We want to build a robot that cuts formed metal parts with a fibre laser, hung from a gantry so that the floor under it stays free for the table. It's for job shops that trim dished ends, pressed panels and tanks, mostly by hand today. We're a young company and need the first machines cutting at customers soon, before we sink money into tooling. After that, about 60 a year. It's a mid-priced machine: cost counts, but not ahead of cut quality.

With the nozzle pointing down at 900 mm above the floor, it should reach 1.3 m from the middle of the gantry. Leave 2.7 m clear between the feet, stay within 4.6 m wide and 3 m high, and keep it under 2 tonnes. The arm must carry 20 kg on an ISO 9409-1-50-4-M6 flange and repeat within 0.1 mm. Real parts stray up to 10 mm either way from their drawing, and the nozzle has to keep its gap anyway. Bumping a part mustn't wreck the head. It runs two shifts indoors, in metal dust and spatter, and the operator needs a stop button at the machine.

The laser is bought: up to 2 kW at 1,070 nm, with a water-cooled QBH plug. Its moving fibre shouldn't bend tighter than 200 mm radius. Cutting nitrogen comes at up to 20 bar, cooling water at 4 bar. Source, chiller, control cabinet and guarding stand apart and aren't your job. We have a normal machine builder's shop with welding, machining, painting and assembly, and suppliers for castings, forgings, sheet metal, extrusions, moulded and printed plastics, gears, grinding and the usual catalogue parts.

---

**What the reach asks of the layout**

The arm can travel along the beam on a carriage, or hang fixed at midspan. I size the fixed one first. Its mounting face is 2,295 mm above the floor and the shoulder is 465 lower. The links are 770 and 805 mm long, and the shoulder stands 150 out from the swivel axis. With the nozzle down, 1 mm over a part at 900 mm, the wrist centre is 781 below the shoulder. The wrist then reaches √(1,575² − 781²) + 150 = 1,518 mm. That beats 1.3 m without a carriage, which would add rails, play and a cable chain, so the arm is fixed.

**A portal that does not twist**

The arm weighs an estimated 230 kg, and 250 kg with its load. Stretched forward, it twists the beam. An H section 300 high has a torsion constant of about 1.9 × 10⁶ mm⁴. A square tube of 300 × 12 has 12 × 288³ = 2.9 × 10⁸, so the tube wins. Between column centres 3,580 apart the arm and its load make it sag 2,450 × 3,580³ / (48 × 210,000 × 1.83 × 10⁸) = 0.06 mm.

The columns are 350 × 10 square tube on 580 mm foot plates. Eight M20 screws join the beam to each, so the portal travels in pieces. The arm's mounting face, spigot and dowel hole are machined after the beam is welded and stress-relieved.

**Shoulder, elbow and swivel**

A forked upper arm would stop the forearm from folding back. A one-sided arm lets it pass alongside, and the elbow turns +150/−163°. The price is an offset load on the reducers' own main bearings. Their allowed tilting moment must still be compared with it, and with J1's peak torque at full stretch.

- J2, shoulder: with the arm level and 20 kg at the flange, the estimated link masses give about 1,010 N m. Through 121:1 at 80 % a 9.5 N m motor would hold only 920, so J2 has one of 12.7 N m, which holds 1,230. The reducer is rated at 1,000 continuous, and the driver keeps the peak to its 2,500.
- J3, elbow: about 290 N m is needed and 412 is available.
- J1, swivel: there is no gravity load. Stretched and loaded, the arm has about 155 kg m², so the 2,500 N m peak gives 16 rad/s² and reaches 190°/s in 0.2 s.

These three have cycloidal reducers. J1 and J3 are hollow, with the motor beside the axis on a spur stage, so the harness runs through the joint. J2 has its motor on the axis, and the harness passes outside it.

The J2 carrier is held by sixteen M12 screws at 58 mm radius. At 60 kN each and a friction of 0.1 they hold 5.6 kN m, against the reducer's peak of 2.5. A steel ring 8 thick spreads their force over the aluminium.

J1 should turn a full circle, but a fixed stop would take away its own width. A nose on the turret therefore pushes a sliding dog onto a buffer, almost 2° past ±180°.

**A wrist with room for cables**

Three motors at the elbow would need nested shafts and leave little room in the centre for cables. I put only the J4 motor there. Those of J5 and J6 sit in the wrist fork and drive by belts. That adds 2.8 kg far out, but the two wrist leads can run through a 17 mm liner in J4, which they fill by a quarter.

J4 and J5 are allowed 45 N m and J6 29 N m. A 20 kg tool must therefore have its mass centre within 45 / (20 × 9.81) = 0.23 m of the J5 axis, which is at most 129 mm beyond the flange, and within 148 mm of the J6 axis.

**Following a part that is not where it should be**

The six joints could follow the surface, but that shakes the whole arm for every ripple. A short slide moves only the head. It has ±15 mm of stroke, a profile rail and a 10 × 4 ball screw. A 0.32 N m motor gives 0.32 × 2π / 0.004 × 0.8 = 400 N, against at most 70 N, the estimated weight of slide and head together. The head senses its gap by the nozzle's capacitance.

**A head that lets go**

Two 200 N magnets draw three vees onto three balls. Pushed in pitch, the head tips about the lower ball at up to 200 × (76 + 46) = 24 N m, or about the upper pair at 12 N m. Two switches then stop the machine and a tether catches the head. The balls put it back where it was.

Nitrogen at 20 bar presses on the lower cover glass, which is 4.1 thick over a 22 mm opening. The stress is 1.19 × 2 × (11 / 4.1)² = 17 MPa. New fused silica breaks at about 50, but scratches and heat lower that, so the glass isn't yet shown to hold: its maker must allow 17 MPa in this use, or it must be thicker. The glass sits in a drawer, because spatter will soil it often. Water cools the fibre plug first, then the head.

**Getting services to the tool**

The fibre, gas, water and tool leads share one 42 mm hose. It runs under the beam and over a boom, hangs from a spring balancer at the boom's end and arches into the head. It is laid in from the side through open clips and a slot, so a fibre can be changed without threading it. Arm power goes separately down the other column.

**Making sixty without hard tooling**

Base and turret are sand-cast in ductile iron, since they stay near the swivel axis and want stiffness. The swinging links down to the wrist fork are sand-cast in A356, treated to T6; the small wrist body is milled from bar. Patterns suit this volume and can still change after the first machines; die-casting tools would not. The castings mostly carry 1.5° of draft and about 4 mm of stock on machined faces. The base wall thickens from 15 at its floor to 22 at the flange, which feeds it.

The portal is sawn tube and laser- or plasma-cut plate, welded. Cladding is 2 mm sheet, laser-cut and bent, with exposed edges broken. The two wrist covers are printed in PA12. The spur gears are hobbed, hardened at the teeth and ground in the bore or seat. Motors, reducers, bearings, belts, optics, rail and screw are bought.

**Assembly and service**

The columns are anchored and the beam is bolted on. The finished arm is raised in fork pockets bolted to its base and held by four M16 screws. Slide, head, hose and cladding follow. Pairs of gauge holes at the joints restore their zeros after a repair. Either encoder backup cell can be changed while the other holds the turn counters.

**Check against the brief**

- Reach 1.3 m: met by the arm, 1,518 mm. The hose must still be tried over the whole area.
- Clear 2.7 m between feet: met, 3,000 mm.
- Within 4.6 m by 3 m: met, 4,160 over the foot plates and 2,680 high.
- Under 2 t: estimated at 1,750 kg, to be weighed.
- 20 kg: missed for continuous holding at full level stretch, by the J2 reducer. Peak torque lifts it there. The 7 kg cutting tool needs about 800 and can stay. For 20 kg centred 129 mm beyond the flange, and a tenth more for the estimated masses, J2 must hold (1,010 + 25) × 1.1 = 1,140 N m. That asks 1,140 / (121 × 0.8) = 11.8 N m of the motor, which gives 12.7. The reducer is rated at 1,000, so its maker must clear it for 1,140, or turret and upper arm must be changed for a larger one.
- ISO flange: met, four M6 on a 50 mm circle, with a 31.5 mm pilot and a 6 mm dowel.
- Repeat within 0.1 mm: to be tested.
- Parts astray by 10 mm: met in stroke, ±15 mm. Gap control at speed is to be tested.
- Bumps: release moments as above, to be tested. In yaw the head lets go at only about 4 N m, so hard moves may shake it loose. The moment at the head's highest acceleration must be worked out; if it comes near 4, the upper balls must stand wider or the magnets pull harder.
- Fibre radius 200 mm: missed. The loop bends to about 110 to 130 mm over the boom, under the forearm and into the head. A larger loop would hang in the work area, so fibre life is the main risk. The hose needs a new path with at least 200 mm at every moving bend, probably from a higher boom that stays below 3 m, tried with a dummy fibre; that may cost some tilt of the head, which must still stand square to a dished end.
- 20 bar gas, 4 bar water: the lower glass is to be cleared as above, seals and flow to be tested.
- Two shifts in dust and spatter: the joints are sealed and the slide is wiped; life to be tested.
- Stop button: met, on a post in front of the left column.
- Laser: the QBH socket and the lenses, coated for 1,070 nm, suit it. How far 2 kW heats the optics must be worked out, and the cut quality tested.
- Cost: not costed.

J1 to J3 have hard stops, which should take an overrun in normal working poses; that is to be tested. J4 to J6 have only the controller's limits. A runaway at full speed and full stretch would damage the stops, and their parts must then be renewed. They must still halt the arm: nose, dog, buffers, lugs and pads have to be sized for that blow and tested, which may cost J2 and J3 a few degrees of swing. J1 keeps its full circle if its dog gets more travel. A few short edges on the large castings come square from the machine. Their drawings have them broken with a file before assembly, since they could cut a hand.

Three larger things are still open: the J2 reducer's clearance, the wider hose path and the surer stops. The model that follows doesn't yet have the last two. All three, and the smaller checks asked for above, hold up its release, so please plan no delivery before they are done.

design.py (build123d, millimetres) builds the pieces and their assembly, and ends with product, the parts list, where each made piece names the folder of its shop programs. Its other words: bodies: what moves as one, the first standing still; joins: how the copies of a body hold; joints: a tree, each at 0 in the pose drawn; stops: copies that meet at the end of a range; couples: gears, screws, belts and cables; followers: pushed along until they touch; springs: their two ends; cables: drawn only; order: each copy with the way it comes from, and how far; show: about six seconds of the product at work; stands: false if it is held, hung or bolted down; mounted: what a wall, door or bench holds; pushed: stays until it is moved on; yearly: how many are made in a year; spec: the ratings, loads, sizes and flows of such a product; drives: what moves each axis; tools: tool points with their payload; tolerances: datums, sizes and fits that matter, by piece. Part 1 of 6:

FILE: design.py
"""Portal with a hanging six-axis arm, height slide and fibre laser cutting head."""
import math
from functools import cache
from typing import NamedTuple

from build123d import *


CUT, KEEP = Mode.SUBTRACT, Mode.INTERSECT
LOW = (Align.CENTER, Align.CENTER, Align.MIN)
PITCH = {3: 0.5, 4: 0.7, 5: 0.8, 6: 1.0, 8: 1.25, 10: 1.5, 12: 1.75, 16: 2.0, 20: 2.5}  # ISO metric coarse
CLEAR = {3: 3.4, 4: 4.5, 5: 5.5, 6: 6.6, 8: 9, 10: 11, 12: 13.5, 16: 18, 20: 22}
HEAD = {3: 5.5, 4: 7, 5: 8.5, 6: 10, 8: 13, 10: 16, 12: 18, 16: 24, 20: 30}  # ISO 4762
SOCKET = {3: 2.5, 4: 3, 5: 4, 6: 5, 8: 6, 10: 8, 12: 10, 16: 14, 20: 17}
SINK = {3: 6.5, 4: 8, 5: 10, 6: 11, 8: 15, 10: 18, 12: 20, 16: 26}  # counterbores and spot faces
DRAFT, STOCK, LEAD_IN, POINT, JIG_POINT = 1.5, 4, 0.5, 140, 118  # of castings; chamfer of seats; drills' point angles
SLIP, TIGHT = 0.04, 0.012  # a pilot is under its seat by this; a bearing's ring or a dowel is over it
UNDER, OVERSIZE = 0.02, 0.3  # a hole that grips is under its size by this; a rubber rim is over its seat
EASY, FLOAT = 0.02, 1  # the loose ring of a floating bearing has this play on its seat, and along it
LEAN = math.tan(math.radians(DRAFT))


class Holes(NamedTuple):
    """Like holes that go into a face. kind: through, blind, tap, tap through, ream, ream through, jig blind or jig ream (down to the drill's point)."""
    face: Plane
    points: list
    d: float
    depth: float
    kind: str = "through"
    sink: tuple = (0, 0)  # counterbore: diameter, depth

    @property
    def core(self):
        return round(self.d - PITCH[self.d], 1) if "tap" in self.kind else round(self.d - 0.2 * ("ream" in self.kind), 1)

    @property
    def drilled(self):
        return self.depth + {"tap": 3 * PITCH.get(self.d, 0), "ream": 1}.get(self.kind, 0)


class Bore(NamedTuple):
    """A round seat in a face, from one level down to another, with a chamfer at its mouth if it is a fit."""
    face: Plane
    d: float
    depth: float
    start: float = 0
    at: tuple = (0, 0)
    fit: bool = False


def facing(way, level, at=(0, 0)):
    """The face that looks along "+X" ... "-Z" at that coordinate. Its x is the piece's y on an X face, else the piece's x."""
    normal = Vector(*[(way[1] == a) * (1 if way[0] == "+" else -1) for a in "XYZ"])
    origin = list(at)
    origin.insert("XYZ".index(way[1]), level)
    return Plane(tuple(origin), (0, 1, 0) if way[1] == "X" else (1, 0, 0), normal)


def radial(radius, angle, z):
    """The face that looks away from the z axis at that place."""
    return Plane((*polar(radius, angle), z), (*polar(1, angle + 90), 0), (*polar(1, angle), 0))


def ring_seat(face, bore, cord):
    """A step round a pilot, in which an O-ring is squeezed by a quarter."""
    return Bore(face, bore + 2.6 * cord, round(0.75 * cord, 1))


def polar(radius, angle, at=(0, 0)):
    return at[0] + radius * math.cos(math.radians(angle)), at[1] + radius * math.sin(math.radians(angle))


def ring(pcd, count, start=0, at=(0, 0)):
    return [polar(pcd / 2, start + k * 360 / count, at) for k in range(count)]


def grid(xs, ys):
    return [(x, y) for k, y in enumerate(ys) for x in (xs[::-1] if k % 2 else xs)]


def both(size, at=0):
    return at - size, at + size


def spun(profile):
    """The solid that a profile of (radius, z) sweeps about z; a third number rounds that corner."""
    with BuildPart() as solid:
        with BuildSketch(Plane.XZ) as half:
            Polygon(*[corner[:2] for corner in profile], align=None)
            for r, z, rounding in (corner for corner in profile if len(corner) == 3):
                fillet(half.vertices().sort_by_distance((r, z, 0))[0], rounding)
        revolve(axis=Axis.Z)
    return solid.part


def rod(d, z0, z1, bore=0):
    return spun([(bore / 2, z0), (d / 2, z0), (d / 2, z1), (bore / 2, z1)])


def block(x, y, z):
    return Solid.make_box(x[1] - x[0], y[1] - y[0], z[1] - z[0], Plane((x[0], y[0], z[0])))


def panel(x, y, r=0):
    """A rectangle between two x and two y, with round corners."""
    with BuildSketch() as outline:
        with Locations((sum(x) / 2, sum(y) / 2)):
            RectangleRounded(x[1] - x[0], y[1] - y[0], r) if r else Rectangle(x[1] - x[0], y[1] - y[0])
    return outline.sketch


def figure(points, r=0):
    with BuildSketch() as outline:
        Polygon(*points, align=None)
        if r:
            fillet(outline.vertices(), r)
    return outline.sketch


def prism(outline, z0, z1, plane=Plane.XY, taper=0):
    """An outline drawn out from z0 to z1 of a plane; with a taper it narrows on the way."""
    with BuildPart() as solid:
        with BuildSketch(plane.offset(z0)):
            add(outline)
        extrude(amount=abs(z1 - z0), dir=plane.z_dir * math.copysign(1, z1 - z0), taper=taper)
    return solid.part


def drafted(outline, z0, parting, z1, plane=Plane.XY):
    """The same, with draft both ways from a parting."""
    return prism(outline, parting, z0, plane, DRAFT).fuse(prism(outline, parting, z1, plane, DRAFT))


def drill(*groups):
    """Cuts Holes and Bores from the piece that is being built."""
    for g in groups:
        r = g.d / 2
        if isinstance(g, Bore):
            mouth = [(r + LEAD_IN, -g.start), (r, -g.start - LEAD_IN)] if g.fit else [(r, -g.start)]
            profile, points = [(0, -g.start), *mouth, (r, -g.depth), (0, -g.depth)], [g.at]
        else:
            mouth = [(g.sink[0] / 2, 0), (g.sink[0] / 2, -g.sink[1]), (r, -g.sink[1])] if g.sink[0] else [(r, 0)]
            floor = [(g.core / 2, -g.depth), (g.core / 2, -g.drilled)] * (g.drilled > g.depth)
            tip = 0 if "through" in g.kind else g.core / 2 / math.tan(math.radians((JIG_POINT if "jig" in g.kind else POINT) / 2))
            profile, points = [(0, 0), *mouth, (r, -g.depth), *floor, (0, -g.drilled - tip)], g.points
        tool = spun(profile)
        with Locations(*[g.face.location * Pos(*p) for p in points]):
            add(tool, mode=CUT)


def blend(solid, radius):
    """Adds a solid to the piece that is being built, with a fillet where they meet."""
    add(solid)
    fillet(edges(Select.NEW).sort_by_distance((1000, 300, 100)), radius)  # in a fixed order


def level(face, outline, height=15):
    """Machines a face: takes away what stands above it inside the outline."""
    add(prism(outline, 0, height, face), mode=CUT)


def rim_at(piece, point):
    """The edge next to that point, with the lines and arcs that run on from it."""
    rim = [min(piece.edges(), key=Vertex(*point).distance_to)]
    for edge in rim:
        rim += [e for e in topo_explore_connected_edges(edge, piece) if e not in rim and e.geom_type in (GeomType.LINE, GeomType.CIRCLE)
                and any((e @ s - edge @ t).length < 0.01 and abs((e % s).dot(edge % t)) > 0.99 for s in (0, 1) for t in (0, 1))]
    return rim


def deburred(casting, rims):
    """The machined casting with its open cut edges broken; rims has a point on each, by the side that it is reached from."""
    with BuildPart() as piece:
        add(casting)
        chamfer([edge for points in rims.values() for point in points for edge in rim_at(piece.part, point)], LEAD_IN)
    return piece.part


def disc(d, at=(0, 0)):
    with BuildSketch() as outline:
        with Locations(at):
            Circle(d / 2)
    return outline.sketch


def eased(profile, by=LEAD_IN):
    """A turned profile, counter-clockwise in (radius, z), with a chamfer on each square outside corner."""
    out = []
    for a, b, c in zip(profile[-1:] + profile, profile, profile[1:] + profile[:1]):
        u, v = Vector(*b) - Vector(*a), Vector(*c) - Vector(*b)
        if b[0] and abs(u.dot(v)) < 1e-6 and u.cross(v).Z > 0 and min(u.length, v.length) > 2.2 * by:
            out += [tuple(Vector(*b) - u.normalized() * by)[:2], tuple(Vector(*b) + v.normalized() * by)[:2]]
        else:
            out.append(b)
    return out


class Fold(NamedTuple):
    """Bent sheet: the corners of its middle line in x and y, its thickness (also the inside radius), and its ends along z."""
    corners: list
    t: float
    z: tuple

    def solid(self):
        points = [Vector(*p) for p in self.corners]
        ways = [(b - a).normalized() for a, b in zip(points, points[1:])]
        lefts, radii = [], {}
        for a, b in zip(ways[:1] + ways, ways + ways[-1:]):
            lefts.append(Vector(-a.Y - b.Y, a.X + b.X) * (self.t / 2 / (1 + a.dot(b))))
        for p, left, a, b in zip(points[1:], lefts[1:], ways, ways[1:]):
            turn = math.copysign(1, a.cross(b).Z)
            radii[tuple(p + left * turn)], radii[tuple(p - left * turn)] = self.t, 2 * self.t
        with BuildSketch() as section:
            Polygon(*[tuple(p - n)[:2] for p, n in zip(points, lefts)], *[tuple(p + n)[:2] for p, n in zip(points, lefts)][::-1], align=None)
            for corner, radius in radii.items():
                fillet(section.vertices().sort_by_distance(corner)[0], radius)
        return prism(section.sketch, *self.z)


def sculpted(rows, mid, bevel, r, wall=0):
    """A loft along x through rows (x, y0, y1, z0, z1) of ten-sided sections that lean in from the parting at z = mid."""
    by, bz = (b - 0.6 * wall for b in bevel)
    with BuildPart() as body:
        for x, y0, y1, z0, z1 in rows:
            y0, y1, z0, z1 = y0 + wall, y1 - wall, z0 + wall, z1 - wall
            up, down = LEAN * (z1 - bz - mid), LEAN * (mid - z0 - bz)
            with BuildSketch(Plane.YZ.offset(x)) as section:
                Polygon((y1, mid), (y1 - up, z1 - bz), (y1 - by, z1), (y0 + by, z1), (y0 + up, z1 - bz), (y0, mid),
                        (y0 + down, z0 + bz), (y0 + by, z0), (y1 - by, z0), (y1 - down, z0 + bz), align=None)
                fillet([v for v in section.vertices() if abs(v.Y - mid) > 0.01], r)
        loft()
    return body.part


# ---------------------------------------------------------------- axes and pose
MOUNT_Z = 2295  # the arm's mounting face above the floor
SHOULDER_OUT, SHOULDER_DOWN, UPPER_ARM, FOREARM, WRIST = 150, 465, 770, 805, 100
SWIVEL, SHOULDER, ELBOW, ROLL, BEND = 11, 8, 86, 90, 10
RANGES = {"J1": (-180, 180), "J2": (-155, 105), "J3": (-163, 150), "J4": (-270, 270), "J5": (-145, 145), "J6": (-360, 360)}
# The controller keeps the axes inside these ranges, and arm and tool clear of portal, balancer and each other. J1 to J3 have a stop just past each end.
STROKE = 15  # of the height slide, each way


class Reducer(NamedTuple):
    """z = 0 is the flange's face on the input side; the output face looks up. Bolt circles are (diameter, count, thread)."""
    od: float
    flange: float
    bolts: tuple
    body: float
    pilot: float
    out: float
    carrier: float
    out_bolts: tuple
    shaft: float
    bore: float = 0
    hub: float = 0
    hub_end: float = 0
    in_bolts: tuple = ()
    tube_bolts: tuple = ()
    neck: float = 0  # a solid input's keyed end, up to its shoulder

    def points(self, circle):
        return ring(circle[0], circle[1], 180 / circle[1])


class Servo(NamedTuple):
    """z = 0 is the flange's face; the shaft looks up."""
    side: float
    length: float
    flange: float
    pilot: float
    spigot: float
    pcd: float
    screw: int
    shaft: float
    reach: float
    collar: float = 0
    key: float = 0

    def points(self, at=(0, 0)):
        return ring(self.pcd, 4, 45, at)


class Gear(NamedTuple):
    module: float
    teeth: int
    width: float

    @property
    def tip(self):
        return self.module * (self.teeth + 2)


class Gland(NamedTuple):
    """A cable gland; z = 0 is the panel's outer face."""
    thread: int
    across: float
    high: float
    holes: tuple


class Stop(NamedTuple):
    """A cast lug beside a reducer's face, with a pad on each side; a flank of the upper arm meets them."""
    face: Plane
    flank: tuple  # two points on it, about the joint
    widest: float  # the flank is widest this high over the face
    turns: tuple  # the upper arm's angle at the two ends of the range
    pad: tuple  # long, high, thick
    at: tuple  # its middle, along the flank and over the face
    root: float  # the lug starts this far under the face
    back: float  # and reaches this far past the pads
    toe: float = 0  # and this far toward the joint

    @property
    def top(self):
        return self.at[1] + self.pad[1] / 2 + 1

    def sides(self, height):
        """The lug's two sides at that height over the face; x runs along them from the pad's middle."""
        away = self.pad[2] + STOP_GAP - (self.widest - height) * LEAN
        for turn, side in zip(self.turns, (1, -1)):
            a, b = (Vector(x, side * y, height).rotate(Axis.Z, turn) for x, y in self.flank)
            along = (b - a).normalized()
            across = Vector(-along.Y, along.X) * side
            yield Plane(a + along * self.at[0] + across * away, along, Vector(0, 0, LEAN) - across)

    def outline(self):
        (a, b), (d, c) = ([side.from_local_coords((x, 0, 0)) for x in (-self.pad[0] / 2 - self.toe, self.pad[0] / 2)] for side in self.sides(-self.root))
        out = (b + c - a - d).normalized() * self.back
        return figure([(p.X, p.Y) for p in (a, b, b + out, c + out, c, d)], 4)

    def lug(self):
        return prism(self.outline(), -self.root, self.top, self.face, DRAFT)

    def holes(self):
        return [Holes(Plane(self.face.location * side.location), PAD_POINTS, 4, 8, "tap") for side in self.sides(self.at[1])]


R1 = Reducer(250, 20, (230, 12, 10), 208, 26, 48, 190, (150, 12, 12), 72, 56, 100, 32, (82, 6, 6), (88, 4, 5))
R2 = Reducer(189, 18, (173, 16, 8), 157, 24, 52, 140, (116, 16, 12), 24, 16)
R3 = Reducer(185, 14, (169, 12, 8), 152, 22, 42, 140, (116, 8, 12), 48, 39, 66, 27, (53, 6, 5), (60, 4, 4))
R4 = Reducer(115, 9, (102, 12, 4), 90, 27.5, 21, 76, (57, 12, 4), 35, 29, 42, 33.5, (35.5, 6, 3))
R5 = Reducer(88, 8, (79, 8, 4), 70, 0, 36, 58, (44, 12, 4), 13, hub_end=11, neck=10.5)
R6 = Reducer(88, 8, (79, 8, 4), 70, 5, 28, 58, (44, 8, 4), 13, hub_end=53.5, neck=23.5)
BIG = Servo(130, 240, 14, 110, 6, 145, 8, 24, 48, 12, 8)  # J1
SHORT = BIG._replace(length=236)  # J2
MID = Servo(80, 148, 8, 70, 3, 90, 5, 16, 22, 5, 5)  # J3
SMALL = Servo(60, 104, 6, 50, 3, 70, 4, 11, 19, 3.5, 4)  # J4, J5, J6
TINY = Servo(40, 85, 5, 30, 2.5, 46, 3, 8, 25)  # height slide
J1_GEAR, J1_PINION = Gear(2, 91, 20), Gear(2, 39, 22)
J3_GEAR, J3_PINION = Gear(1.5, 60, 16), Gear(1.5, 24, 18)
J4_GEAR, J4_PINION = Gear(1.5, 33, 12), Gear(1.5, 31, 12)
J1_OFFSET, J3_OFFSET, J4_OFFSET = (a.module * (a.teeth + b.teeth) / 2 for a, b in ((J1_GEAR, J1_PINION), (J3_GEAR, J3_PINION), (J4_GEAR, J4_PINION)))
J1_SEAL, J3_SEAL, J4_SEAL = (50, 72, 8), (35, 52, 7), (28, 40, 7)  # DIN 3760 shaft seals on the cable tubes and the J4 shaft
BIG_RING, MID_RING, SMALL_RING = (BIG.pilot, 2), (MID.pilot, 1.5), (SMALL.pilot, 1.5)  # O-rings that keep the grease from the motors' flanges
TUBE_PILOT, TUBE_WALL, TUBE_GROOVE = 6, 3, (-4.2, -1.5)  # an O-ring in the pilot of each cable tube seals it in the carrier
J1_TUBE_RING, J3_TUBE_RING = (R1.bore - 3, 2), (R3.bore - 3, 2)
J2_PAD, J3_PAD, PAD_POINTS, PAD_FLOOR, STOP_GAP = (40, 34, 30), (36, 28, 22), [(-9, 0), (9, 0)], 4, 1
HOSE_D, BUNDLE_D, HARNESS_D, SUPPLY_D = 42, 30, 25, 38  # fibre, tubes and leads with their sleeve and without it; the leads of J3 to J6; the three supply cables


def gauge_hole(way, level, at):
    """One on each side of a joint. A gauge's two pins go into them at the joint's zero, which sets the encoder again after a repair."""
    return Holes(facing(way, level, at), [(0, 0)], 4, 6, "jig ream")


# ---------------------------------------------------------------- base (z = 0 on the mounting face, x forward)
BASE_SIDE, BASE_FLANGE, BASE_BOLTS = 350, 30, 280
BASE_FLARE = [(172, -BASE_FLANGE), (150, -60), (136, -100)]
ROOM_FLARE, ROOM_R = [(147, -24), (127, -58), (117, -100)], 112  # the wall thickens from 15 at the floor to 22 at the flange, which feeds it
BASE_R, BASE_END, BASE_FLOOR, BASE_HOLE = 126, -172, -150, 112
BOX_X, BOX_STEP, BOX_Y, BOX_Z, BOX_WALL, BOX_DRAFT = -330, -180, 80, -228, 10, 1  # the connector box
BOX_MOUTH = (both(56), (-202, -52))
J1_SEAT = -218
J1_FACE = J1_SEAT + R1.out
BASE_TOP, BASE_BOTTOM, BASE_BACK = facing("+Z", 0), facing("-Z", BASE_END), facing("-X", BOX_X)
BASE_PILOT = Bore(BASE_BOTTOM, R1.carrier + SLIP, J1_FACE - BASE_END, fit=True)  # the two wide seats of J1 have twice the play
BASE_FEET = Holes(facing("-Z", -BASE_FLANGE - 1), grid(both(BASE_BOLTS / 2), both(BASE_BOLTS / 2)), CLEAR[16], BASE_FLANGE + 1, sink=(32, 3))
BASE_CARRIER = Holes(facing("+Z", BASE_FLOOR + 1), R1.points(R1.out_bolts), CLEAR[12], BASE_FLOOR + 1 - J1_FACE, sink=(SINK[12] + 2, 3))
SPIGOT = (302, 5)  # on the mounting plate
BASE_MOUTH = Bore(BASE_TOP, SPIGOT[0], SPIGOT[1] + 1, fit=True)
BASE_TOOLING = Holes(facing("-Z", -BASE_FLANGE), [(100, 160), (-100, -160)], 8, BASE_FLANGE + STOCK)  # for the fixture
BASE_PLATE = Holes(BASE_BACK, grid(both(67), (42, 127, 212)), 5, 8, "tap")
MOUNT_DOWEL, MOUNT_DOWEL_AT = (12, 28), (100, 160)  # clocks the arm on the mounting plate
BASE_DOWEL = Holes(BASE_TOP, [MOUNT_DOWEL_AT], MOUNT_DOWEL[0] + 0.2, 14, "ream")
BASE_RIMS = {"-Z": [(BASE_R, 0, BASE_END), (BOX_X, 0, BOX_Z)], "+Z": [(BOX_X, 0, -BASE_FLANGE)]}  # cut edges that are broken
BASE_GAUGE = gauge_hole("+Y", BASE_R + 2, (0, -160))
# A fork pocket bolts to each side of the flange. The folded arm stands in them face up, and is raised to the beam with the mount screws free
LIFT_Y, LIFT_PAD, LIFT_SCREWS = BASE_SIDE / 2 - 2.5, 200, 140
BASE_LIFTING = [Holes(facing(way, side * LIFT_Y, (0, -BASE_FLANGE / 2)), [(x, 0) for x in both(LIFT_SCREWS / 2)], 12, 22, "tap") for way, side in (("+Y", 1), ("-Y", -1))]
# Grease goes into the turret's gear room, rises through the reducer and its carrier, and comes out above them, at the base's side
GREASE_PORT, OUTLET_ANGLE, OUTLET_Z, PORT_RING = 6, 120, J1_FACE + 10, (8, 2)
PORT_AT = polar(R1.out_bolts[0] / 2, OUTLET_ANGLE)
PORT_SEAT = ring_seat(facing("-Z", J1_FACE, PORT_AT), *PORT_RING)
BASE_PORT = Holes(PORT_SEAT.face, [(0, 0)], GREASE_PORT, OUTLET_Z - J1_FACE + 2, "blind")
J1_OUTLET = Holes(radial(BASE_R + 2, OUTLET_ANGLE, OUTLET_Z), [(0, 0)], 6, 10, "tap")
J1_OUTLET_WAY = Holes(J1_OUTLET.face, [(0, 0)], 5, BASE_R + 2 - R1.out_bolts[0] / 2, "jig blind")
BOX_STUD = Holes(facing("+Y", BOX_Y + 1.5, (-270, -70)), [(0, 0)], 6, BOX_WALL + 3, "tap through")  # for the supply cables' clamp
# The stop of J1: a nose on the turret pushes a dog along a bar onto a buffer, so that the turret goes a full turn and no more
DOG_AT, DOG_BAR, DOG, FINGER, FINGER_END = (-154, -196), (20, 148), (40, 28), (24, 16), -231
DOG_TRAVEL, DOG_BUFFER, DOG_CHEEKS = 25, (19.3, 40, 16), (-134, -214)  # each way; bore, diameter and length; front and underside
DOG_BAY = DOG[1] / 2 + DOG_TRAVEL + DOG_BUFFER[2]
BAR_HOLE = Holes(facing("+Y", BOX_Y + 2, DOG_AT), [(0, 0)], DOG_BAR[0], DOG_BAR[1] + 4, "jig ream")
BAR_SCREW = Holes(facing("-Z", DOG_CHEEKS[1], (DOG_AT[0], (DOG_BAY + BOX_Y) / 2)), [(0, 0)], 6, 9, "tap through")
DOG_BORE = Holes(facing("+Y", DOG[1] / 2, DOG_AT), [(0, 0)], DOG_BAR[0], DOG[1], "ream through")
DOG_Z = (DOG_CHEEKS[1] + 2, BASE_END - 0.5)  # the bay's roof keeps it from turning
BAR_R = DOG_BAR[0] / 2 - SLIP
DOG_BAR_PROFILE = eased([(0, 0), (BAR_R, 0), (BAR_R, DOG_BAR[1]), (0, DOG_BAR[1])], 1)


@cache
def base_blank():
    with BuildPart() as base:
        add(prism(panel(both(BASE_SIDE / 2), both(BASE_SIDE / 2), 25), -BASE_FLANGE, STOCK, taper=DRAFT))
        with BuildSketch(Plane.XZ):
            with BuildLine():
                ThreePointArc(*BASE_FLARE)
                Polyline(BASE_FLARE[-1], (BASE_R + 2, -145), (BASE_R, BASE_END - STOCK), (0, BASE_END - STOCK), (0, -BASE_FLANGE), BASE_FLARE[0])
            make_face()
        revolve(axis=Axis.Z)
        blend(prism(panel((BOX_X - 5.5, -60), both(BOX_Y + 2), 8), -BASE_FLANGE, BOX_Z, taper=BOX_DRAFT), 4)
        for x, half, roof in ((BOX_STEP + 2, 120, DOG_CHEEKS[1]), (DOG_CHEEKS[0], 120, BASE_END - STOCK), (BOX_STEP + 3, DOG_BAY - 2, BASE_END - STOCK)):
            add(prism(panel((x, 0), both(half), 10), BOX_Z - 1, roof, taper=DRAFT), mode=CUT)  # room for the nose, the turret and the dog
    return base.part


@cache
def base_room():
    inner, step, roof, floor = BOX_Y - BOX_WALL, BOX_STEP - BOX_WALL, -BASE_FLANGE - BOX_WALL, BOX_Z + BOX_WALL
    with BuildPart() as room:
        add(prism(panel((BOX_X + 14, -80), both(inner), 8), roof, floor, taper=BOX_DRAFT))
        add(prism(panel((step, 0), both(BOX_Y)), BOX_Z, BASE_FLOOR - 10, taper=BOX_DRAFT), mode=CUT)  # over the dog's bay
        fillet(room.edges().filter_by_position(Axis.X, *both(2, step)).filter_by(Axis.Y, reverse=True), 6)
        fillet(room.edges().group_by(Axis.Z)[0] + room.edges().group_by(Axis.Z)[-1], 3)
        add(prism(disc(2 * ROOM_FLARE[0][0] - 1) & panel((BOX_X, 0), both(inner - 4)), -BASE_FLANGE / 2, roof - 1, taper=DRAFT))  # the roof ends square
        add(rod(2 * ROOM_R + 2, BASE_END, BASE_FLOOR), mode=CUT)
        with BuildSketch(Plane.XZ) as half:
            with BuildLine():
                ThreePointArc(*ROOM_FLARE)
                Polyline(ROOM_FLARE[-1], (ROOM_R, BASE_FLOOR), (BASE_HOLE / 2, BASE_FLOOR), (BASE_HOLE / 2 - 1, BASE_END - STOCK), (0, BASE_END - STOCK),
                         (0, STOCK), (ROOM_FLARE[0][0] + 1, STOCK), ROOM_FLARE[0])
            make_face()
            fillet(half.vertices().sort_by_distance((ROOM_R, BASE_FLOOR, 0))[0], 8)
        revolve(axis=Axis.Z)
        add(prism(panel(*BOX_MOUTH, 10), BOX_X - 12, BOX_X + 20, Plane.YZ))
    return room.part


def machined_base():
    with BuildPart() as base:
        add(base_blank())
        add(base_room(), mode=CUT)
        level(BASE_TOP, panel(both(200), both(200)))
        level(BASE_BOTTOM, disc(2 * BASE_R + 8), STOCK + 1)
        level(BASE_BACK, panel(both(100), (0, 250)))
        level(BASE_BOTTOM, panel((BOX_STEP, -100), both(DOG_BAY), 10), BASE_END - BOX_Z)
        for side in (-1, 1):
            level(facing("+Z", -BASE_FLANGE - 1), panel(both(LIFT_PAD / 2), both(15, side * (LIFT_Y + 15)), 10), BASE_FLANGE + 2)
        drill(BASE_MOUTH, BASE_TOOLING, BASE_PILOT, BASE_FEET, BASE_CARRIER, BASE_PLATE, BASE_DOWEL, BASE_GAUGE, BAR_HOLE, BAR_SCREW)
        drill(*BASE_LIFTING, PORT_SEAT, BASE_PORT, J1_OUTLET_WAY, J1_OUTLET, BOX_STUD)
    return base.part


def make_base():
    return deburred(machined_base(), BASE_RIMS)


def make_stop_dog():
    with BuildPart() as dog:
        add(prism(panel(both(DOG[0] / 2, DOG_AT[0]), both(DOG[1] / 2), 1), *DOG_Z))
        add(prism(panel(both(FINGER[0] / 2, DOG_AT[0]), both(FINGER[1] / 2), 3), FINGER_END, DOG_Z[0]))
        drill(DOG_BORE)
    return dog.part


def make_dog_bar():
    return spun(DOG_BAR_PROFILE)


def make_dog_buffer():
    bore, d, length = DOG_BUFFER
    return spun([(bore / 2, 0), (d / 2, 0, 4), (d / 2, length, 4), (bore / 2, length)])


def make_stop_pad(size):
    with BuildPart() as pad:
        Box(*size, align=LOW)
        drill(Holes(facing("+Z", size[2]), PAD_POINTS, CLEAR[4], size[2], sink=(SINK[4], size[2] - PAD_FLOOR)))
    return pad.part


# ---------------------------------------------------------------- turret (same origin as the base; the shoulder's axis runs along y)
DRUM_R, DRUM_WALL, DRUM_END, DRUM_FLOOR = 132, 17, -305, -288
CHEEK_R, CHEEK_Y, CHEEK_BACK, CHEEK_TOP, CHEEK_HEEL = 128, (-52, 38), -60, -238, -420  # the wall that carries the shoulder
J2_AT = (SHOULDER_OUT, -SHOULDER_DOWN)
J1_MOTOR_Z, J2_MOTOR_Y, J2_SEAT = -312, -46, 40
HATCH, OUTLET_AT = ((-36, 24), (-400, -322)), (78, -334)  # the harness leaves here
NOSE_REACH, NOSE_WIDE = 166, 24  # it meets the dog of J1's stop
HUB_R, ARM_PARTING, CREST_R, CREST_ANGLE, CREST_TOP = 108, 156, 157, 40, 182  # of the upper arm: the crest over the shoulder meets J2's stop
CREST_FLANK = polar(HUB_R - 4, 180 + CREST_ANGLE + 6), polar(CREST_R, 180 + CREST_ANGLE - 12)
J2_LAND = 218
TURRET_TOP, TURRET_UNDER = facing("+Z", J1_SEAT), facing("-Z", J1_MOTOR_Z, (0, -J1_OFFSET))
TURRET_RIGHT, TURRET_LEFT = facing("+Y", J2_SEAT, J2_AT), facing("-Y", J2_MOTOR_Y, J2_AT)
TURRET_BACK = facing("-X", CHEEK_BACK, (sum(HATCH[0]) / 2, sum(HATCH[1]) / 2))
J1_SEAL_Z = DRUM_FLOOR - 2
TURRET_J1 = [Bore(TURRET_TOP, R1.body + SLIP, R1.pilot + 1, fit=True), Bore(TURRET_TOP, J1_SEAL[1] + 16, J1_SEAT - J1_SEAL_Z, J1_SEAT - DRUM_FLOOR - 2),
             Bore(TURRET_TOP, J1_SEAL[1], J1_SEAT - J1_SEAL_Z + J1_SEAL[2], J1_SEAT - J1_SEAL_Z, fit=True),
             Bore(TURRET_TOP, J1_SEAL[0] + 4, J1_SEAT - DRUM_END + 6, J1_SEAT - J1_SEAL_Z + J1_SEAL[2]), Holes(TURRET_TOP, R1.points(R1.bolts), 10, 18, "tap")]
M1_RING, M2_RING = ring_seat(TURRET_UNDER, *BIG_RING), ring_seat(TURRET_LEFT, *BIG_RING)
TURRET_M1 = [Bore(TURRET_UNDER, BIG.pilot, BIG.spigot + 1, M1_RING.depth, fit=True), Bore(TURRET_UNDER, J1_PINION.tip + 8, 63, BIG.spigot + 1),
             Holes(TURRET_UNDER, BIG.points(), 8, 13, "tap")]
TURRET_J2 = [Bore(TURRET_RIGHT, R2.body, 28, fit=True), Holes(TURRET_RIGHT, R2.points(R2.bolts), 8, 16, "tap")]
J2_STOP = Stop(TURRET_RIGHT, CREST_FLANK, ARM_PARTING - J2_SEAT, tuple(90 + end for end in RANGES["J2"][::-1]), J2_PAD, (36, 23), J2_SEAT, 10)
STOP_FOOT = [polar(r, sum(J2_STOP.turns) / 2 + a) for r, a in ((CHEEK_R - 6, -40), (164, -10), (164, 10), (CHEEK_R - 6, 40))]  # ties the lug to the wall
TURRET_GAUGES = [gauge_hole("+Y", DRUM_R - 1, (0, -232)), gauge_hole("+X", SHOULDER_OUT + CHEEK_R, (25, -SHOULDER_DOWN))]
TURRET_M2 = [Bore(facing("-Y", CHEEK_Y[0], J2_AT), 190, J2_MOTOR_Y - CHEEK_Y[0]), Bore(TURRET_LEFT, BIG.pilot, 16, M2_RING.depth, fit=True),
             Holes(TURRET_LEFT, BIG.points(), 8, 14, "tap through")]
TURRET_HATCH = Holes(TURRET_BACK, grid(both(37), both(30)), 4, 7, "tap")
TURRET_TOOLING = Holes(TURRET_TOP, [polar(123.5, a) for a in (60, 210)], 6.5, J1_SEAT - DRUM_END)  # for the fixture
TURRET_OUTLET = Holes(facing("-Y", CHEEK_Y[0] - 1, OUTLET_AT), [(0, 0)], 25, 18)  # the J2 motor's cables
J1_GREASE = [Holes(facing(way, side * (DRUM_R + 1), (0, -268)), [(0, 0)], 6, DRUM_WALL + 4, "tap through", (14, 4)) for way, side in (("+Y", 1), ("-X", -1))]  # inlet, drain
J2_GREASE = Holes(facing("-Y", CHEEK_Y[0] - 1, J2_AT), [(0, -105), (0, 105)], 6, 21, "tap through", (14, 7))
TURRET_RIMS = {"+Z": [(0, DRUM_R - 4, J1_SEAT)], "+Y": [(SHOULDER_OUT - J2_LAND / 2, J2_SEAT, -SHOULDER_DOWN)],  # cut edges that are broken
               "-Y": [(SHOULDER_OUT + x, CHEEK_Y[0], z - SHOULDER_DOWN) for x, z in [(TURRET_M2[0].d / 2, 0), *[(J2_GREASE.sink[0] / 2, z) for _, z in J2_GREASE.points]]],
               "-X": [(CHEEK_BACK, y, sum(HATCH[1]) / 2) for y in CHEEK_Y], "-Z": [(0, -J1_OFFSET - BIG.side / 2, J1_MOTOR_Z)]}
HARNESS_STUD = Holes(radial(DRUM_R, 135, -272), [(0, 0)], 6, 8, "tap")


def cheek_outline(inset=0):
    """The side view of the shoulder wall: tangents from its top corner and its heel to the shoulder's circle."""
    def touch(p, side):
        away = math.degrees(math.atan2(p[1] - J2_AT[1], p[0] - J2_AT[0]))
        return polar(CHEEK_R, away + side * math.degrees(math.acos(CHEEK_R / math.dist(p, J2_AT))), J2_AT)
    top, heel = (DRUM_R - 8, CHEEK_TOP), (CHEEK_BACK - STOCK, CHEEK_HEEL)
    with BuildSketch() as outline:
        with BuildLine():
            Polyline(touch(top, -1), top, (heel[0], CHEEK_TOP), heel, touch(heel, 1))
            ThreePointArc(touch(heel, 1), polar(CHEEK_R, -45, J2_AT), touch(top, -1))
        make_face()
        if inset:
            offset(amount=-inset)
    return outline.sketch


def wedge(top, bottom, reach=400):
    """What lies between two faces that close in with draft, both ways from y = 0."""
    return prism(figure([(-reach, bottom + reach * LEAN), (0, bottom), (reach, bottom + reach * LEAN), (reach, top - reach * LEAN), (0, top),
                         (-reach, top - reach * LEAN)]), -reach, reach, Plane.YZ)


@cache
def turret_blank():
    half, land = BIG.side / 2, J2_SEAT - CHEEK_Y[1]
    with BuildPart() as turret:
        add(spun([(0, J1_SEAT + 10), (DRUM_R - 4, J1_SEAT + 10), (DRUM_R - 4, J1_SEAT - 8), (DRUM_R, J1_SEAT - 22), (DRUM_R, DRUM_END + 12),
                  (DRUM_R - 14, DRUM_END - 2), (0, DRUM_END - 2)]) & wedge(J1_SEAT + 6, DRUM_END))
        add(prism(figure([(-half - 4, -40), (-half, -J1_OFFSET - 24), (-30, -J1_OFFSET - 58), (30, -J1_OFFSET - 58), (half, -J1_OFFSET - 24), (half + 4, -40)],
                         12), DRUM_END, -200) & wedge(CHEEK_TOP + 5, DRUM_END + 8))
        add(prism(figure([(-half - 5, 20), (-half, -J1_OFFSET - half), (half, -J1_OFFSET - half), (half + 5, 20)], 12), -330, -270)
            & wedge(DRUM_FLOOR + 2, J1_MOTOR_Z - 8))  # motor pad
        add(drafted(cheek_outline(), -CHEEK_Y[1], 0, -CHEEK_Y[0], Plane.XZ))
        add(TURRET_RIGHT.location * spun([(0, -land), (J2_LAND / 2, -land), (J2_LAND / 2 - (land + STOCK) * LEAN, STOCK), (0, STOCK)]))
        add([J2_STOP.lug(), prism(figure(STOP_FOOT, 4), -J2_SEAT, CHEEK_Y[1] - J2_SEAT, TURRET_RIGHT, DRAFT)])
        nose = figure([(DRUM_R - 12, J1_SEAT - 1), (DRUM_R - 12, DRUM_FLOOR), (NOSE_REACH - 8, DRUM_FLOOR), (NOSE_REACH, FINGER_END - 4), (NOSE_REACH, J1_SEAT - 1)], 3)
        add(drafted(nose, -NOSE_WIDE / 2, 0, NOSE_WIDE / 2, Plane.XZ))
    return turret.part


@cache
def turret_rooms():  # gear room, cable room, shoulder room
    with BuildPart() as gears:
        add(spun([(0, J1_SEAT + 8), (R1.body / 2 - 3, J1_SEAT + 8), (R1.body / 2 - 3, J1_SEAT), (R1.body / 2 - 4, -250), (DRUM_R - DRUM_WALL, -258, 5),
                  (DRUM_R - DRUM_WALL, DRUM_FLOOR, 6), (0, DRUM_FLOOR)]))
        add(prism(disc(J1_PINION.tip, (0, -J1_OFFSET)), DRUM_FLOOR + 2, -253, taper=DRAFT))
    with BuildPart() as cables:
        with BuildSketch() as side:
            add(cheek_outline(14))
            add(panel((-100, SHOULDER_OUT - 10), (-450, DRUM_END)), mode=KEEP)
            add(disc(2 * CHEEK_R - 2, J2_AT), mode=CUT)
            fillet(side.vertices(), 8)
        add(drafted(side.sketch, -CHEEK_Y[1] + 12, 0, -CHEEK_Y[0] - 14, Plane.XZ))
        add(prism(panel(*HATCH, 8), CHEEK_BACK - 8, CHEEK_BACK + 20, Plane.YZ))
    with BuildPart() as shoulder:
        with Locations(TURRET_RIGHT.location):
            add(spun([(0, STOCK), (R2.body / 2 - 4, STOCK), (R2.body / 2 - 3, -26), (CHEEK_R - 14, -26, 6), (CHEEK_R - 14, -72, 5),
                      (BIG.pilot / 2 - 3, -72), (BIG.pilot / 2 - 4, CHEEK_Y[0] - J2_SEAT), (0, CHEEK_Y[0] - J2_SEAT)]))
    return gears.part, cables.part, shoulder.part


TURRET_PADS = [(TURRET_TOP, disc(2 * DRUM_R + 10)), (TURRET_UNDER, panel(both(80), (-67, 80))), (TURRET_RIGHT, disc(J2_LAND + 4)),
               (TURRET_BACK, panel((-66, 54), (-48, 74), 8))]


def machined_turret():
    with BuildPart() as turret:
        add(turret_blank())
        for room in turret_rooms():
            add(room, mode=CUT)
        for face, outline in TURRET_PADS:
            level(face, outline, 12)
        drill(*TURRET_J1, M1_RING, *TURRET_M1, *TURRET_J2, M2_RING, *TURRET_M2, TURRET_HATCH, TURRET_TOOLING, TURRET_OUTLET, *J1_GREASE, J2_GREASE)
        drill(*J2_STOP.holes(), *TURRET_GAUGES, HARNESS_STUD)
    return turret.part


def make_turret():
    return deburred(machined_turret(), TURRET_RIMS)


# ---------------------------------------------------------------- upper arm (x from shoulder to elbow, z along their axes)
ARM_WALL, ARM_OUTSIDE = 8, 200
ARM_ROWS = [(40, -92, 92, 76, 186), (140, -78, 78, 92, 192), (250, -66, 66, 108, 200), (380, -62, 62, 114, 205), (510, -62, 62, 116, 207),
            (630, -67, 67, 118, 202), (740, -84, 84, 120, 190)]
ARM_BEVEL = (28, 20)
HUB_MOUTH, SKIRT_R, WEB, HUB_BLENDS = 80, 98, 20, (20, 12)
J3_SEAT = 76
J2_FACE, J3_FACE = J2_SEAT + R2.out, J3_SEAT + R3.out
HUBS = [(0, J2_SEAT + 5, J2_FACE, 40), (UPPER_ARM, J3_SEAT + 5, J3_FACE, 76)]  # x, end of the skirt, seat, hole in the web
CREST_POCKET = ((-147, -88), (82, 172))
LUG_R, LUG_HALF, LUG_ROOT = 152, 13, 130  # the lug that meets J3's stop
COVER_PCD = 176
ARM_FACE = facing("+Z", ARM_OUTSIDE)
ARM_SEATS = [*[Bore(facing("-Z", seat - 6), R2.carrier + 30, 4, at=(x, 0)) for x, _, seat, _ in HUBS],
             *[Bore(facing("-Z", seat - 2), R2.carrier, 2, at=(x, 0), fit=True) for x, _, seat, _ in HUBS]]
CLAMP_RING, CLAMPED = (92, 140, 8), WEB - 2  # a steel ring spreads the carrier screws' force over the web
ARM_RING_SEATS = [Bore(facing("+Z", seat + WEB, (x, 0)), CLAMP_RING[1] + 4, WEB - CLAMPED) for x, _, seat, _ in HUBS]
ARM_CARRIERS = [Holes(facing("+Z", seat + CLAMPED, (x, 0)), unit.points(unit.out_bolts), CLEAR[12], CLAMPED) for (x, _, seat, _), unit in zip(HUBS, (R2, R3))]
ARM_GAUGES = [gauge_hole("-Y", -HUB_R - 1.5, (x, seat + WEB / 2)) for x, _, seat, _ in HUBS]
ARM_COVERS = [Holes(facing("+Z", ARM_OUTSIDE, (x, 0)), ring(COVER_PCD, 6, 30), 5, 9, "tap") for x, *_ in HUBS]
ARM_TOOLING = [polar(91, a, (x, 0)) for x, *_ in HUBS for a in (60, 240)]  # for the fixture, then filled with sealant
ARM_TOOLING_HOLES = [Holes(ARM_FACE, ARM_TOOLING, 6.5, 34),
                     *[Holes(facing("-Z", seat - 8, p), [(0, 0)], 6.5, WEB + 10) for x, _, seat, _ in HUBS for p in ARM_TOOLING if abs(p[0] - x) < HUB_R]]


def crest_outline():
    foot, peak = CREST_FLANK
    with BuildSketch() as crest:
        with BuildLine():
            Polyline(peak, foot, (foot[0], -foot[1]), (peak[0], -peak[1]))
            ThreePointArc((peak[0], -peak[1]), (-CREST_R, 0), peak)
        make_face()
        fillet(crest.vertices().group_by(Axis.X)[0], 14)
    return crest.sketch


@cache
def upper_arm_blank():
    with BuildPart() as arm:
        add(sculpted(ARM_ROWS, ARM_PARTING, ARM_BEVEL, 8))
        for (x, skirt, _, _), turn, radius in zip(HUBS, (180, 0), HUB_BLENDS):
            hub = spun([(0, skirt), (HUB_R - 1, skirt), (HUB_R + 2, ARM_PARTING), (HUB_R + 1, ARM_OUTSIDE - 22, 20), (HUB_R - 12, ARM_OUTSIDE + STOCK),
                        (0, ARM_OUTSIDE + STOCK)])
            blend(Pos(x, 0) * Rot(0, 0, turn) * hub, radius)
        add(drafted(crest_outline(), HUBS[0][1], ARM_PARTING, CREST_TOP))
        add(prism(panel((UPPER_ARM - LUG_R, UPPER_ARM - 95), both(LUG_HALF), 4), LUG_ROOT, HUBS[1][1], taper=DRAFT))
    return arm.part


@cache
def upper_arm_rooms():  # the hollow with its two mouths; the skirts round the reducers
    with BuildPart() as hollow:
        add(sculpted(ARM_ROWS, ARM_PARTING, ARM_BEVEL, 8, ARM_WALL))
        for x, _, seat, _ in HUBS:
            with Locations((x, 0)):
                add(rod(2 * HUB_R, 0, seat + WEB), mode=CUT)
        for x, _, seat, hole in HUBS:
            with Locations((x, 0)):
                add(spun([(0, seat - 6), (hole / 2, seat - 6), (hole / 2 + 1, seat + WEB), (SKIRT_R, seat + WEB, 6), (SKIRT_R + 1, ARM_OUTSIDE - 36, 12),
                          (HUB_MOUTH, ARM_OUTSIDE - 18), (HUB_MOUTH - 1, ARM_OUTSIDE + STOCK), (0, ARM_OUTSIDE + STOCK)]))
    skirts = [Pos(x, 0) * spun([(0, skirt), (SKIRT_R + 1, skirt), (SKIRT_R, seat - 6, 5), (0, seat - 6)]) for x, skirt, seat, _ in HUBS]
    pocket = prism(panel(*CREST_POCKET, 10), 100, -30, Plane.XZ, DRAFT) & rod(2 * CREST_R - 18, 0, ARM_OUTSIDE, 2 * HUB_R + 8)
    return hollow.part, skirts, pocket


def make_upper_arm():
    hollow, skirts, pocket = upper_arm_rooms()
    with BuildPart() as arm:
        add(upper_arm_blank())
        add([hollow, *skirts, pocket], mode=CUT)
        for x, *_ in HUBS:
            level(ARM_FACE, disc(2 * HUB_R - 10, (x, 0)))
        drill(*ARM_SEATS, *ARM_RING_SEATS, *ARM_CARRIERS, *ARM_COVERS, *ARM_GAUGES, *ARM_TOOLING_HOLES)
    return arm.part


# ---------------------------------------------------------------- elbow housing and dome (x along the forearm, z along the elbow's axis)
ELBOW_R, ELBOW_RIM, ELBOW_WALL, J3_MOTOR_Z, PARTITION = 121, -92, 7, 17, 31
NOSE_X, NOSE_Y, NOSE_Z, NOSE_R = 128, 76, (-88, 72), 40
PLATE_Y = NOSE_Y - 2  # half the gear plate's width, which goes into a vise
NOSE_WINDOW = (both(34), (-80, 14))  # the J4 motor passes
DOME_END, DOME_WALL, DOME_SLOPE = -143, 5, 20
DOME_POINTS = [polar(104, a) for a in (0, 58, 128, 232, 302)]
J3_LAND = R3.od + 20
ELBOW_RIGHT, ELBOW_LEFT, ELBOW_NOSE = facing("+Z", J3_SEAT), facing("-Z", ELBOW_RIM), facing("+X", NOSE_X)
ELBOW_MOTOR = facing("-Z", J3_MOTOR_Z, (-J3_OFFSET, 0))
NOSE_BOLTS = grid((-64, 64), (-50, -22, 6, 34))
NOSE_DOWELS, DOWEL_SLIP = [(-52, 52), (52, -66)], 6.1  # pressed into the gear plate, they slip into both castings
ELBOW_J3 = [Bore(ELBOW_RIGHT, R3.body, J3_SEAT - PARTITION, fit=True), Bore(ELBOW_RIGHT, J3_SEAL[1], J3_SEAT - PARTITION + J3_SEAL[2], J3_SEAT - PARTITION, fit=True),
            Bore(ELBOW_RIGHT, J3_SEAL[0] + 3, J3_SEAT - J3_MOTOR_Z + 3, J3_SEAT - PARTITION + J3_SEAL[2]), Holes(ELBOW_RIGHT, R3.points(R3.bolts), 8, 24, "tap")]
J3_STOP = Stop(ELBOW_RIGHT, ((-HUB_R, -LUG_HALF), (-LUG_R, -LUG_HALF)), LUG_ROOT - J3_SEAT, tuple(-end for end in RANGES["J3"]), J3_PAD, (21, 20), 26, 5, 6)
# The lug of J3's stop stands on a foot, whose heel reaches past the nose's face into a relief in the back of the gear plate
HEEL_OUT, HEEL_Y, HEEL_Z, HEEL_ROOM = 10.5, (-12, 46), J3_SEAT - 20, 3
ELBOW_GAUGE = gauge_hole("-Y", -ELBOW_R, (0, 22))
ELBOW_TOOLING = Holes(ELBOW_RIGHT, ELBOW_J3[-1].points[1::3], ELBOW_J3[-1].core, J3_SEAT - J3_MOTOR_Z + 2)  # four of them go through, for the fixture
COUPLER, COUPLER_EAR = (44, 16, 20), 13  # the harness to the wrist parts at a plug under the dome
ELBOW_COUPLER = Holes(facing("-Z", J3_MOTOR_Z - 2, (32, -62)), [(0, COUPLER_EAR)], 4, 7, "tap")

M3_RING = ring_seat(ELBOW_MOTOR, *MID_RING)
ELBOW_M3 = [Bore(ELBOW_MOTOR, MID.pilot, MID.spigot + 1, M3_RING.depth, fit=True), Bore(ELBOW_MOTOR, J3_PINION.tip + 5, 35, MID.spigot + 1),
            Holes(ELBOW_MOTOR, MID.points(), 5, 9.5, "tap")]
ELBOW_MOTOR_PAD = panel((-41, 44), both(41), 10.5)
ELBOW_DOME = Holes(ELBOW_LEFT, DOME_POINTS, 5, 10, "tap")
ELBOW_FOREARM = [Holes(ELBOW_NOSE, NOSE_BOLTS, 8, 22, "tap"), Holes(ELBOW_NOSE, NOSE_DOWELS, DOWEL_SLIP, 9, "ream")]
J3_GREASE = [Holes(facing(way, side * ELBOW_R, (0, 42)), [(0, 0)], 6, 22, "tap", (14, 14)) for way, side in (("-Y", -1), ("+Y", 1))]  # in, out
J3_GREASE_WAYS = [Holes(port.face, [(0, 0)], 5, 50) for port in J3_GREASE]
DOME_SCREWS = Holes(facing("-Z", DOME_END), DOME_POINTS, CLEAR[5], ELBOW_RIM - DOME_END, sink=(SINK[5], ELBOW_RIM - DOME_END - 10))
DOME_PLUGS = Holes(DOME_SCREWS.face, [(-104, 0), (-24, 0)], 6, DOME_WALL + 1, "tap through")  # air purge and vent


def boss(point, d):
    """A screw's boss that runs out into the wall behind it."""
    with BuildSketch() as outline:
        SlotCenterPoint(tuple(1.1 * v for v in point), point, d)
    return outline.sketch


def nose_outline():
    return panel(both(PLATE_Y), NOSE_Z, NOSE_R)


def lug_foot_outline():
    return panel((J3_LAND / 2 + 3, NOSE_X + HEEL_OUT + STOCK), (HEEL_Y[0] - STOCK, HEEL_Y[1] + STOCK), 3)


@cache
def elbow_blank():
    rim, seat = ELBOW_RIM - STOCK, J3_SEAT + STOCK
    with BuildPart() as elbow:
        add(spun([(0, rim), (ELBOW_R + rim * LEAN, rim), (ELBOW_R, 0), (ELBOW_R - 1, 36, 20), (R3.od / 2 + 6, 62, 12), (R3.od / 2 + 5, seat), (0, seat)]),
            rotation=(0, 0, 180))
        blend(sculpted([(30, -110, 110, -90, 62), (85, -90, 90, -90, 72), (NOSE_X + 8, -NOSE_Y - 1, NOSE_Y + 1, -90, 74)], 0, (24, 24), 24), 8)
        add(drafted(panel((-150, NOSE_X + 5.5), both(150)), -100, 0, 110), mode=KEEP)
        add([J3_STOP.lug(), prism(lug_foot_outline(), -J3_STOP.root, -1, ELBOW_RIGHT, DRAFT)])
    return elbow.part


@cache
def elbow_rooms():  # motor room, gear room
    rim, inner = ELBOW_RIM - STOCK, ELBOW_R - ELBOW_WALL - 1
    with BuildPart() as motors:
        add(spun([(0, rim), (inner - 1, rim), (inner - 3, J3_MOTOR_Z - 2, 5), (0, J3_MOTOR_Z - 2)]))
        for point in DOME_POINTS:
            add(prism(boss(point, 24), J3_MOTOR_Z if point[1] else NOSE_WINDOW[1][0], rim, taper=DRAFT), mode=CUT)
    return motors.part, spun([(0, PARTITION + 3), (R3.body / 2 - 5, PARTITION + 3), (R3.body / 2 - 3, J3_SEAT + STOCK), (0, J3_SEAT + STOCK)])


def make_elbow_housing():
    with BuildPart() as elbow:
        add(elbow_blank())
        add(elbow_rooms(), mode=CUT)
        level(ELBOW_RIGHT, disc(J3_LAND))
        level(ELBOW_LEFT, panel(both(150), both(130)))
        level(ELBOW_NOSE, panel(both(100), (-110, J3_SEAT)) - panel(HEEL_Y, (HEEL_Z, J3_SEAT)), 30)
        level(ELBOW_NOSE.offset(HEEL_OUT), panel(both(100), (0, J3_SEAT)), 30)  # the lug reaches over the gear plate
        level(ELBOW_MOTOR, ELBOW_MOTOR_PAD, 8)
        add(prism(panel(*NOSE_WINDOW, 9), NOSE_X, 98, Plane.YZ), mode=CUT)
        drill(*ELBOW_J3, M3_RING, *ELBOW_M3, ELBOW_DOME, *ELBOW_FOREARM, *J3_GREASE_WAYS, *J3_GREASE, *J3_STOP.holes(), ELBOW_GAUGE, ELBOW_COUPLER,
              ELBOW_TOOLING)
    return elbow.part


def dome_body(wall):
    """A drum whose front half falls away in two facets."""
    r, end, rim = ELBOW_R - 2.5 - wall, DOME_END + wall, ELBOW_RIM + STOCK
    with BuildPart() as dome:
        with BuildSketch(Plane.XZ) as half:
            Polygon((0, end), (r - 2, end), (r, rim), (0, rim), align=None)
            fillet(half.vertices().group_by(Axis.Y)[0].sort_by(Axis.X)[-1], 9 - wall)
        revolve(axis=Axis.Z)
        for side in (-1, 1):
            split(bisect_by=Plane((0, 0, end), z_dir=(-math.tan(math.radians(DOME_SLOPE)), side * 0.04, 1)).offset(-3), keep=Keep.TOP)
    return dome.part


@cache
def dome_room():
    with BuildPart() as room:
        add(dome_body(DOME_WALL))
        for point in DOME_POINTS:
            add(prism(boss(point, 20), DOME_END, ELBOW_RIM + STOCK, taper=DRAFT), mode=CUT)
    return room.part


def make_dome():
    with BuildPart() as dome:
        add(dome_body(0))
        add(dome_room(), mode=CUT)
        level(facing("+Z", ELBOW_RIM), disc(2 * ELBOW_R))
        drill(DOME_SCREWS, DOME_PLUGS)
    return dome.part


# ---------------------------------------------------------------- forearm (x from the elbow's axis, y along it)
GEAR_PLATE = 14
FOREARM_ROOT, FOREARM_FLANGE, J4_SEAT, FOREARM_R, FOREARM_WALL = NOSE_X + GEAR_PLATE, 12, 468, 62, 6
FOREARM_ROWS = [(138, -84, 68, -52, 52), (215, -78, 63, -51, 51), (295, -66, 57, -51, 51), (375, -56, 53, -51, 51), (450, -51, 51, -51, 51)]
FOREARM_BEVEL = (18, 18)
FOREARM_BACK, FOREARM_FRONT = facing("-X", FOREARM_ROOT), facing("+X", J4_SEAT)
FOREARM_SCREWS = Holes(facing("+X", FOREARM_ROOT + FOREARM_FLANGE), [(z, -y) for y, z in NOSE_BOLTS], CLEAR[8], FOREARM_FLANGE)
FOREARM_SEATS = 56  # the flange is faced outside this, for the screws' heads
FOREARM_DOWELS = Holes(FOREARM_BACK, [(z, y) for y, z in NOSE_DOWELS], DOWEL_SLIP, 8, "ream")
FOREARM_J4 = [Bore(FOREARM_FRONT, R4.body, R4.pilot + 2, fit=True), Holes(FOREARM_FRONT, R4.points(R4.bolts), 4, 9, "tap")]
BULKHEAD, BULKHEAD_HOLE = (168, 178), 28  # it shuts the J4 gears' grease in
SEAL_DEPTH = BULKHEAD[0] + J4_SEAL[2] - FOREARM_ROOT
FOREARM_SEAL = [Bore(FOREARM_BACK, J4_SEAL[1], SEAL_DEPTH, BULKHEAD[0] - FOREARM_ROOT, fit=True), Bore(FOREARM_BACK, J4_SEAL[0] + 5, BULKHEAD[1] - FOREARM_ROOT, SEAL_DEPTH)]
FOREARM_RIMS = {"-X": [(FOREARM_ROOT, 0, NOSE_Y)], "+X": [(J4_SEAT, FOREARM_R, 0)],  # cut edges that are broken
                "behind": [(FOREARM_ROOT + FOREARM_FLANGE, 0, z) for z in both(NOSE_Y)]}
FOREARM_GAUGE = gauge_hole("-Z", -FOREARM_R, (J4_SEAT - 5, 0))


def along_x(solid):
    return Rot(0, 90, 0) * solid


@cache
def forearm_blank():
    slab = drafted(panel((FOREARM_ROOT - 5, FOREARM_ROOT + FOREARM_FLANGE + 6), both(120)), -90, 0, 90)
    step = FOREARM_ROOT + FOREARM_FLANGE + 3.5  # a cast bevel lies where the cut for the screws' heads ends
    bevel = [(step + 3, FOREARM_SEATS - 2.5), (step + 3, FOREARM_SEATS + 30), (step - 30 * LEAN, FOREARM_SEATS + 30), (step, FOREARM_SEATS + LEAD_IN)]
    slab -= [prism(figure([(x, side * z) for x, z in bevel][::side]), -130, 130, Plane.XZ) for side in (-1, 1)]
    with BuildPart() as forearm:
        add(sculpted(FOREARM_ROWS, 0, FOREARM_BEVEL, 14))
        blend(along_x(spun([(0, J4_SEAT - 52), (48, J4_SEAT - 52), (FOREARM_R, J4_SEAT - 16, 20), (FOREARM_R, J4_SEAT + 8), (0, J4_SEAT + 8)])), 15)
        add(sculpted([(x, *NOSE_Z, -NOSE_Y, NOSE_Y) for x in (130, 170)], 0, (24, 24), 24) & slab)
        add(drafted(panel((FOREARM_ROOT - 4, J4_SEAT + 5), both(150)), -90, 0, 90), mode=KEEP)
    return forearm.part


@cache
def forearm_room():
    with BuildPart() as room:
        add(sculpted(FOREARM_ROWS, 0, FOREARM_BEVEL, 10, FOREARM_WALL))
        add(block((J4_SEAT - 36, J4_SEAT), both(80), both(80)), mode=CUT)
        add(along_x(rod(R4.body - 6, J4_SEAT - 36, J4_SEAT + 6)))
        add(block(BULKHEAD, both(90), both(80)), mode=CUT)
        add(along_x(rod(BULKHEAD_HOLE, *BULKHEAD)))
    return room.part


def machined_forearm():
    with BuildPart() as forearm:
        add(forearm_blank())
        add(forearm_room(), mode=CUT)
        level(FOREARM_BACK, panel(both(110), both(110)))
        level(FOREARM_FRONT, disc(2 * FOREARM_R + 4))
        for side in (-1, 1):
            level(FOREARM_SCREWS.face, panel(both(100), both(20, side * (FOREARM_SEATS + 20))), 8)
        drill(FOREARM_SCREWS, FOREARM_DOWELS, *FOREARM_J4, *FOREARM_SEAL, FOREARM_GAUGE)
    return forearm.part


def make_forearm():
    return deburred(machined_forearm(), FOREARM_RIMS)


# ---------------------------------------------------------------- wrist fork (origin at the wrist's centre, y along J5)
J4_FACE = J4_SEAT + R4.out - FOREARM
FORK_END, FORK_R, FORK_Z, FORK_Y = J4_SEAT + 3 - FOREARM, 65, 56, 77
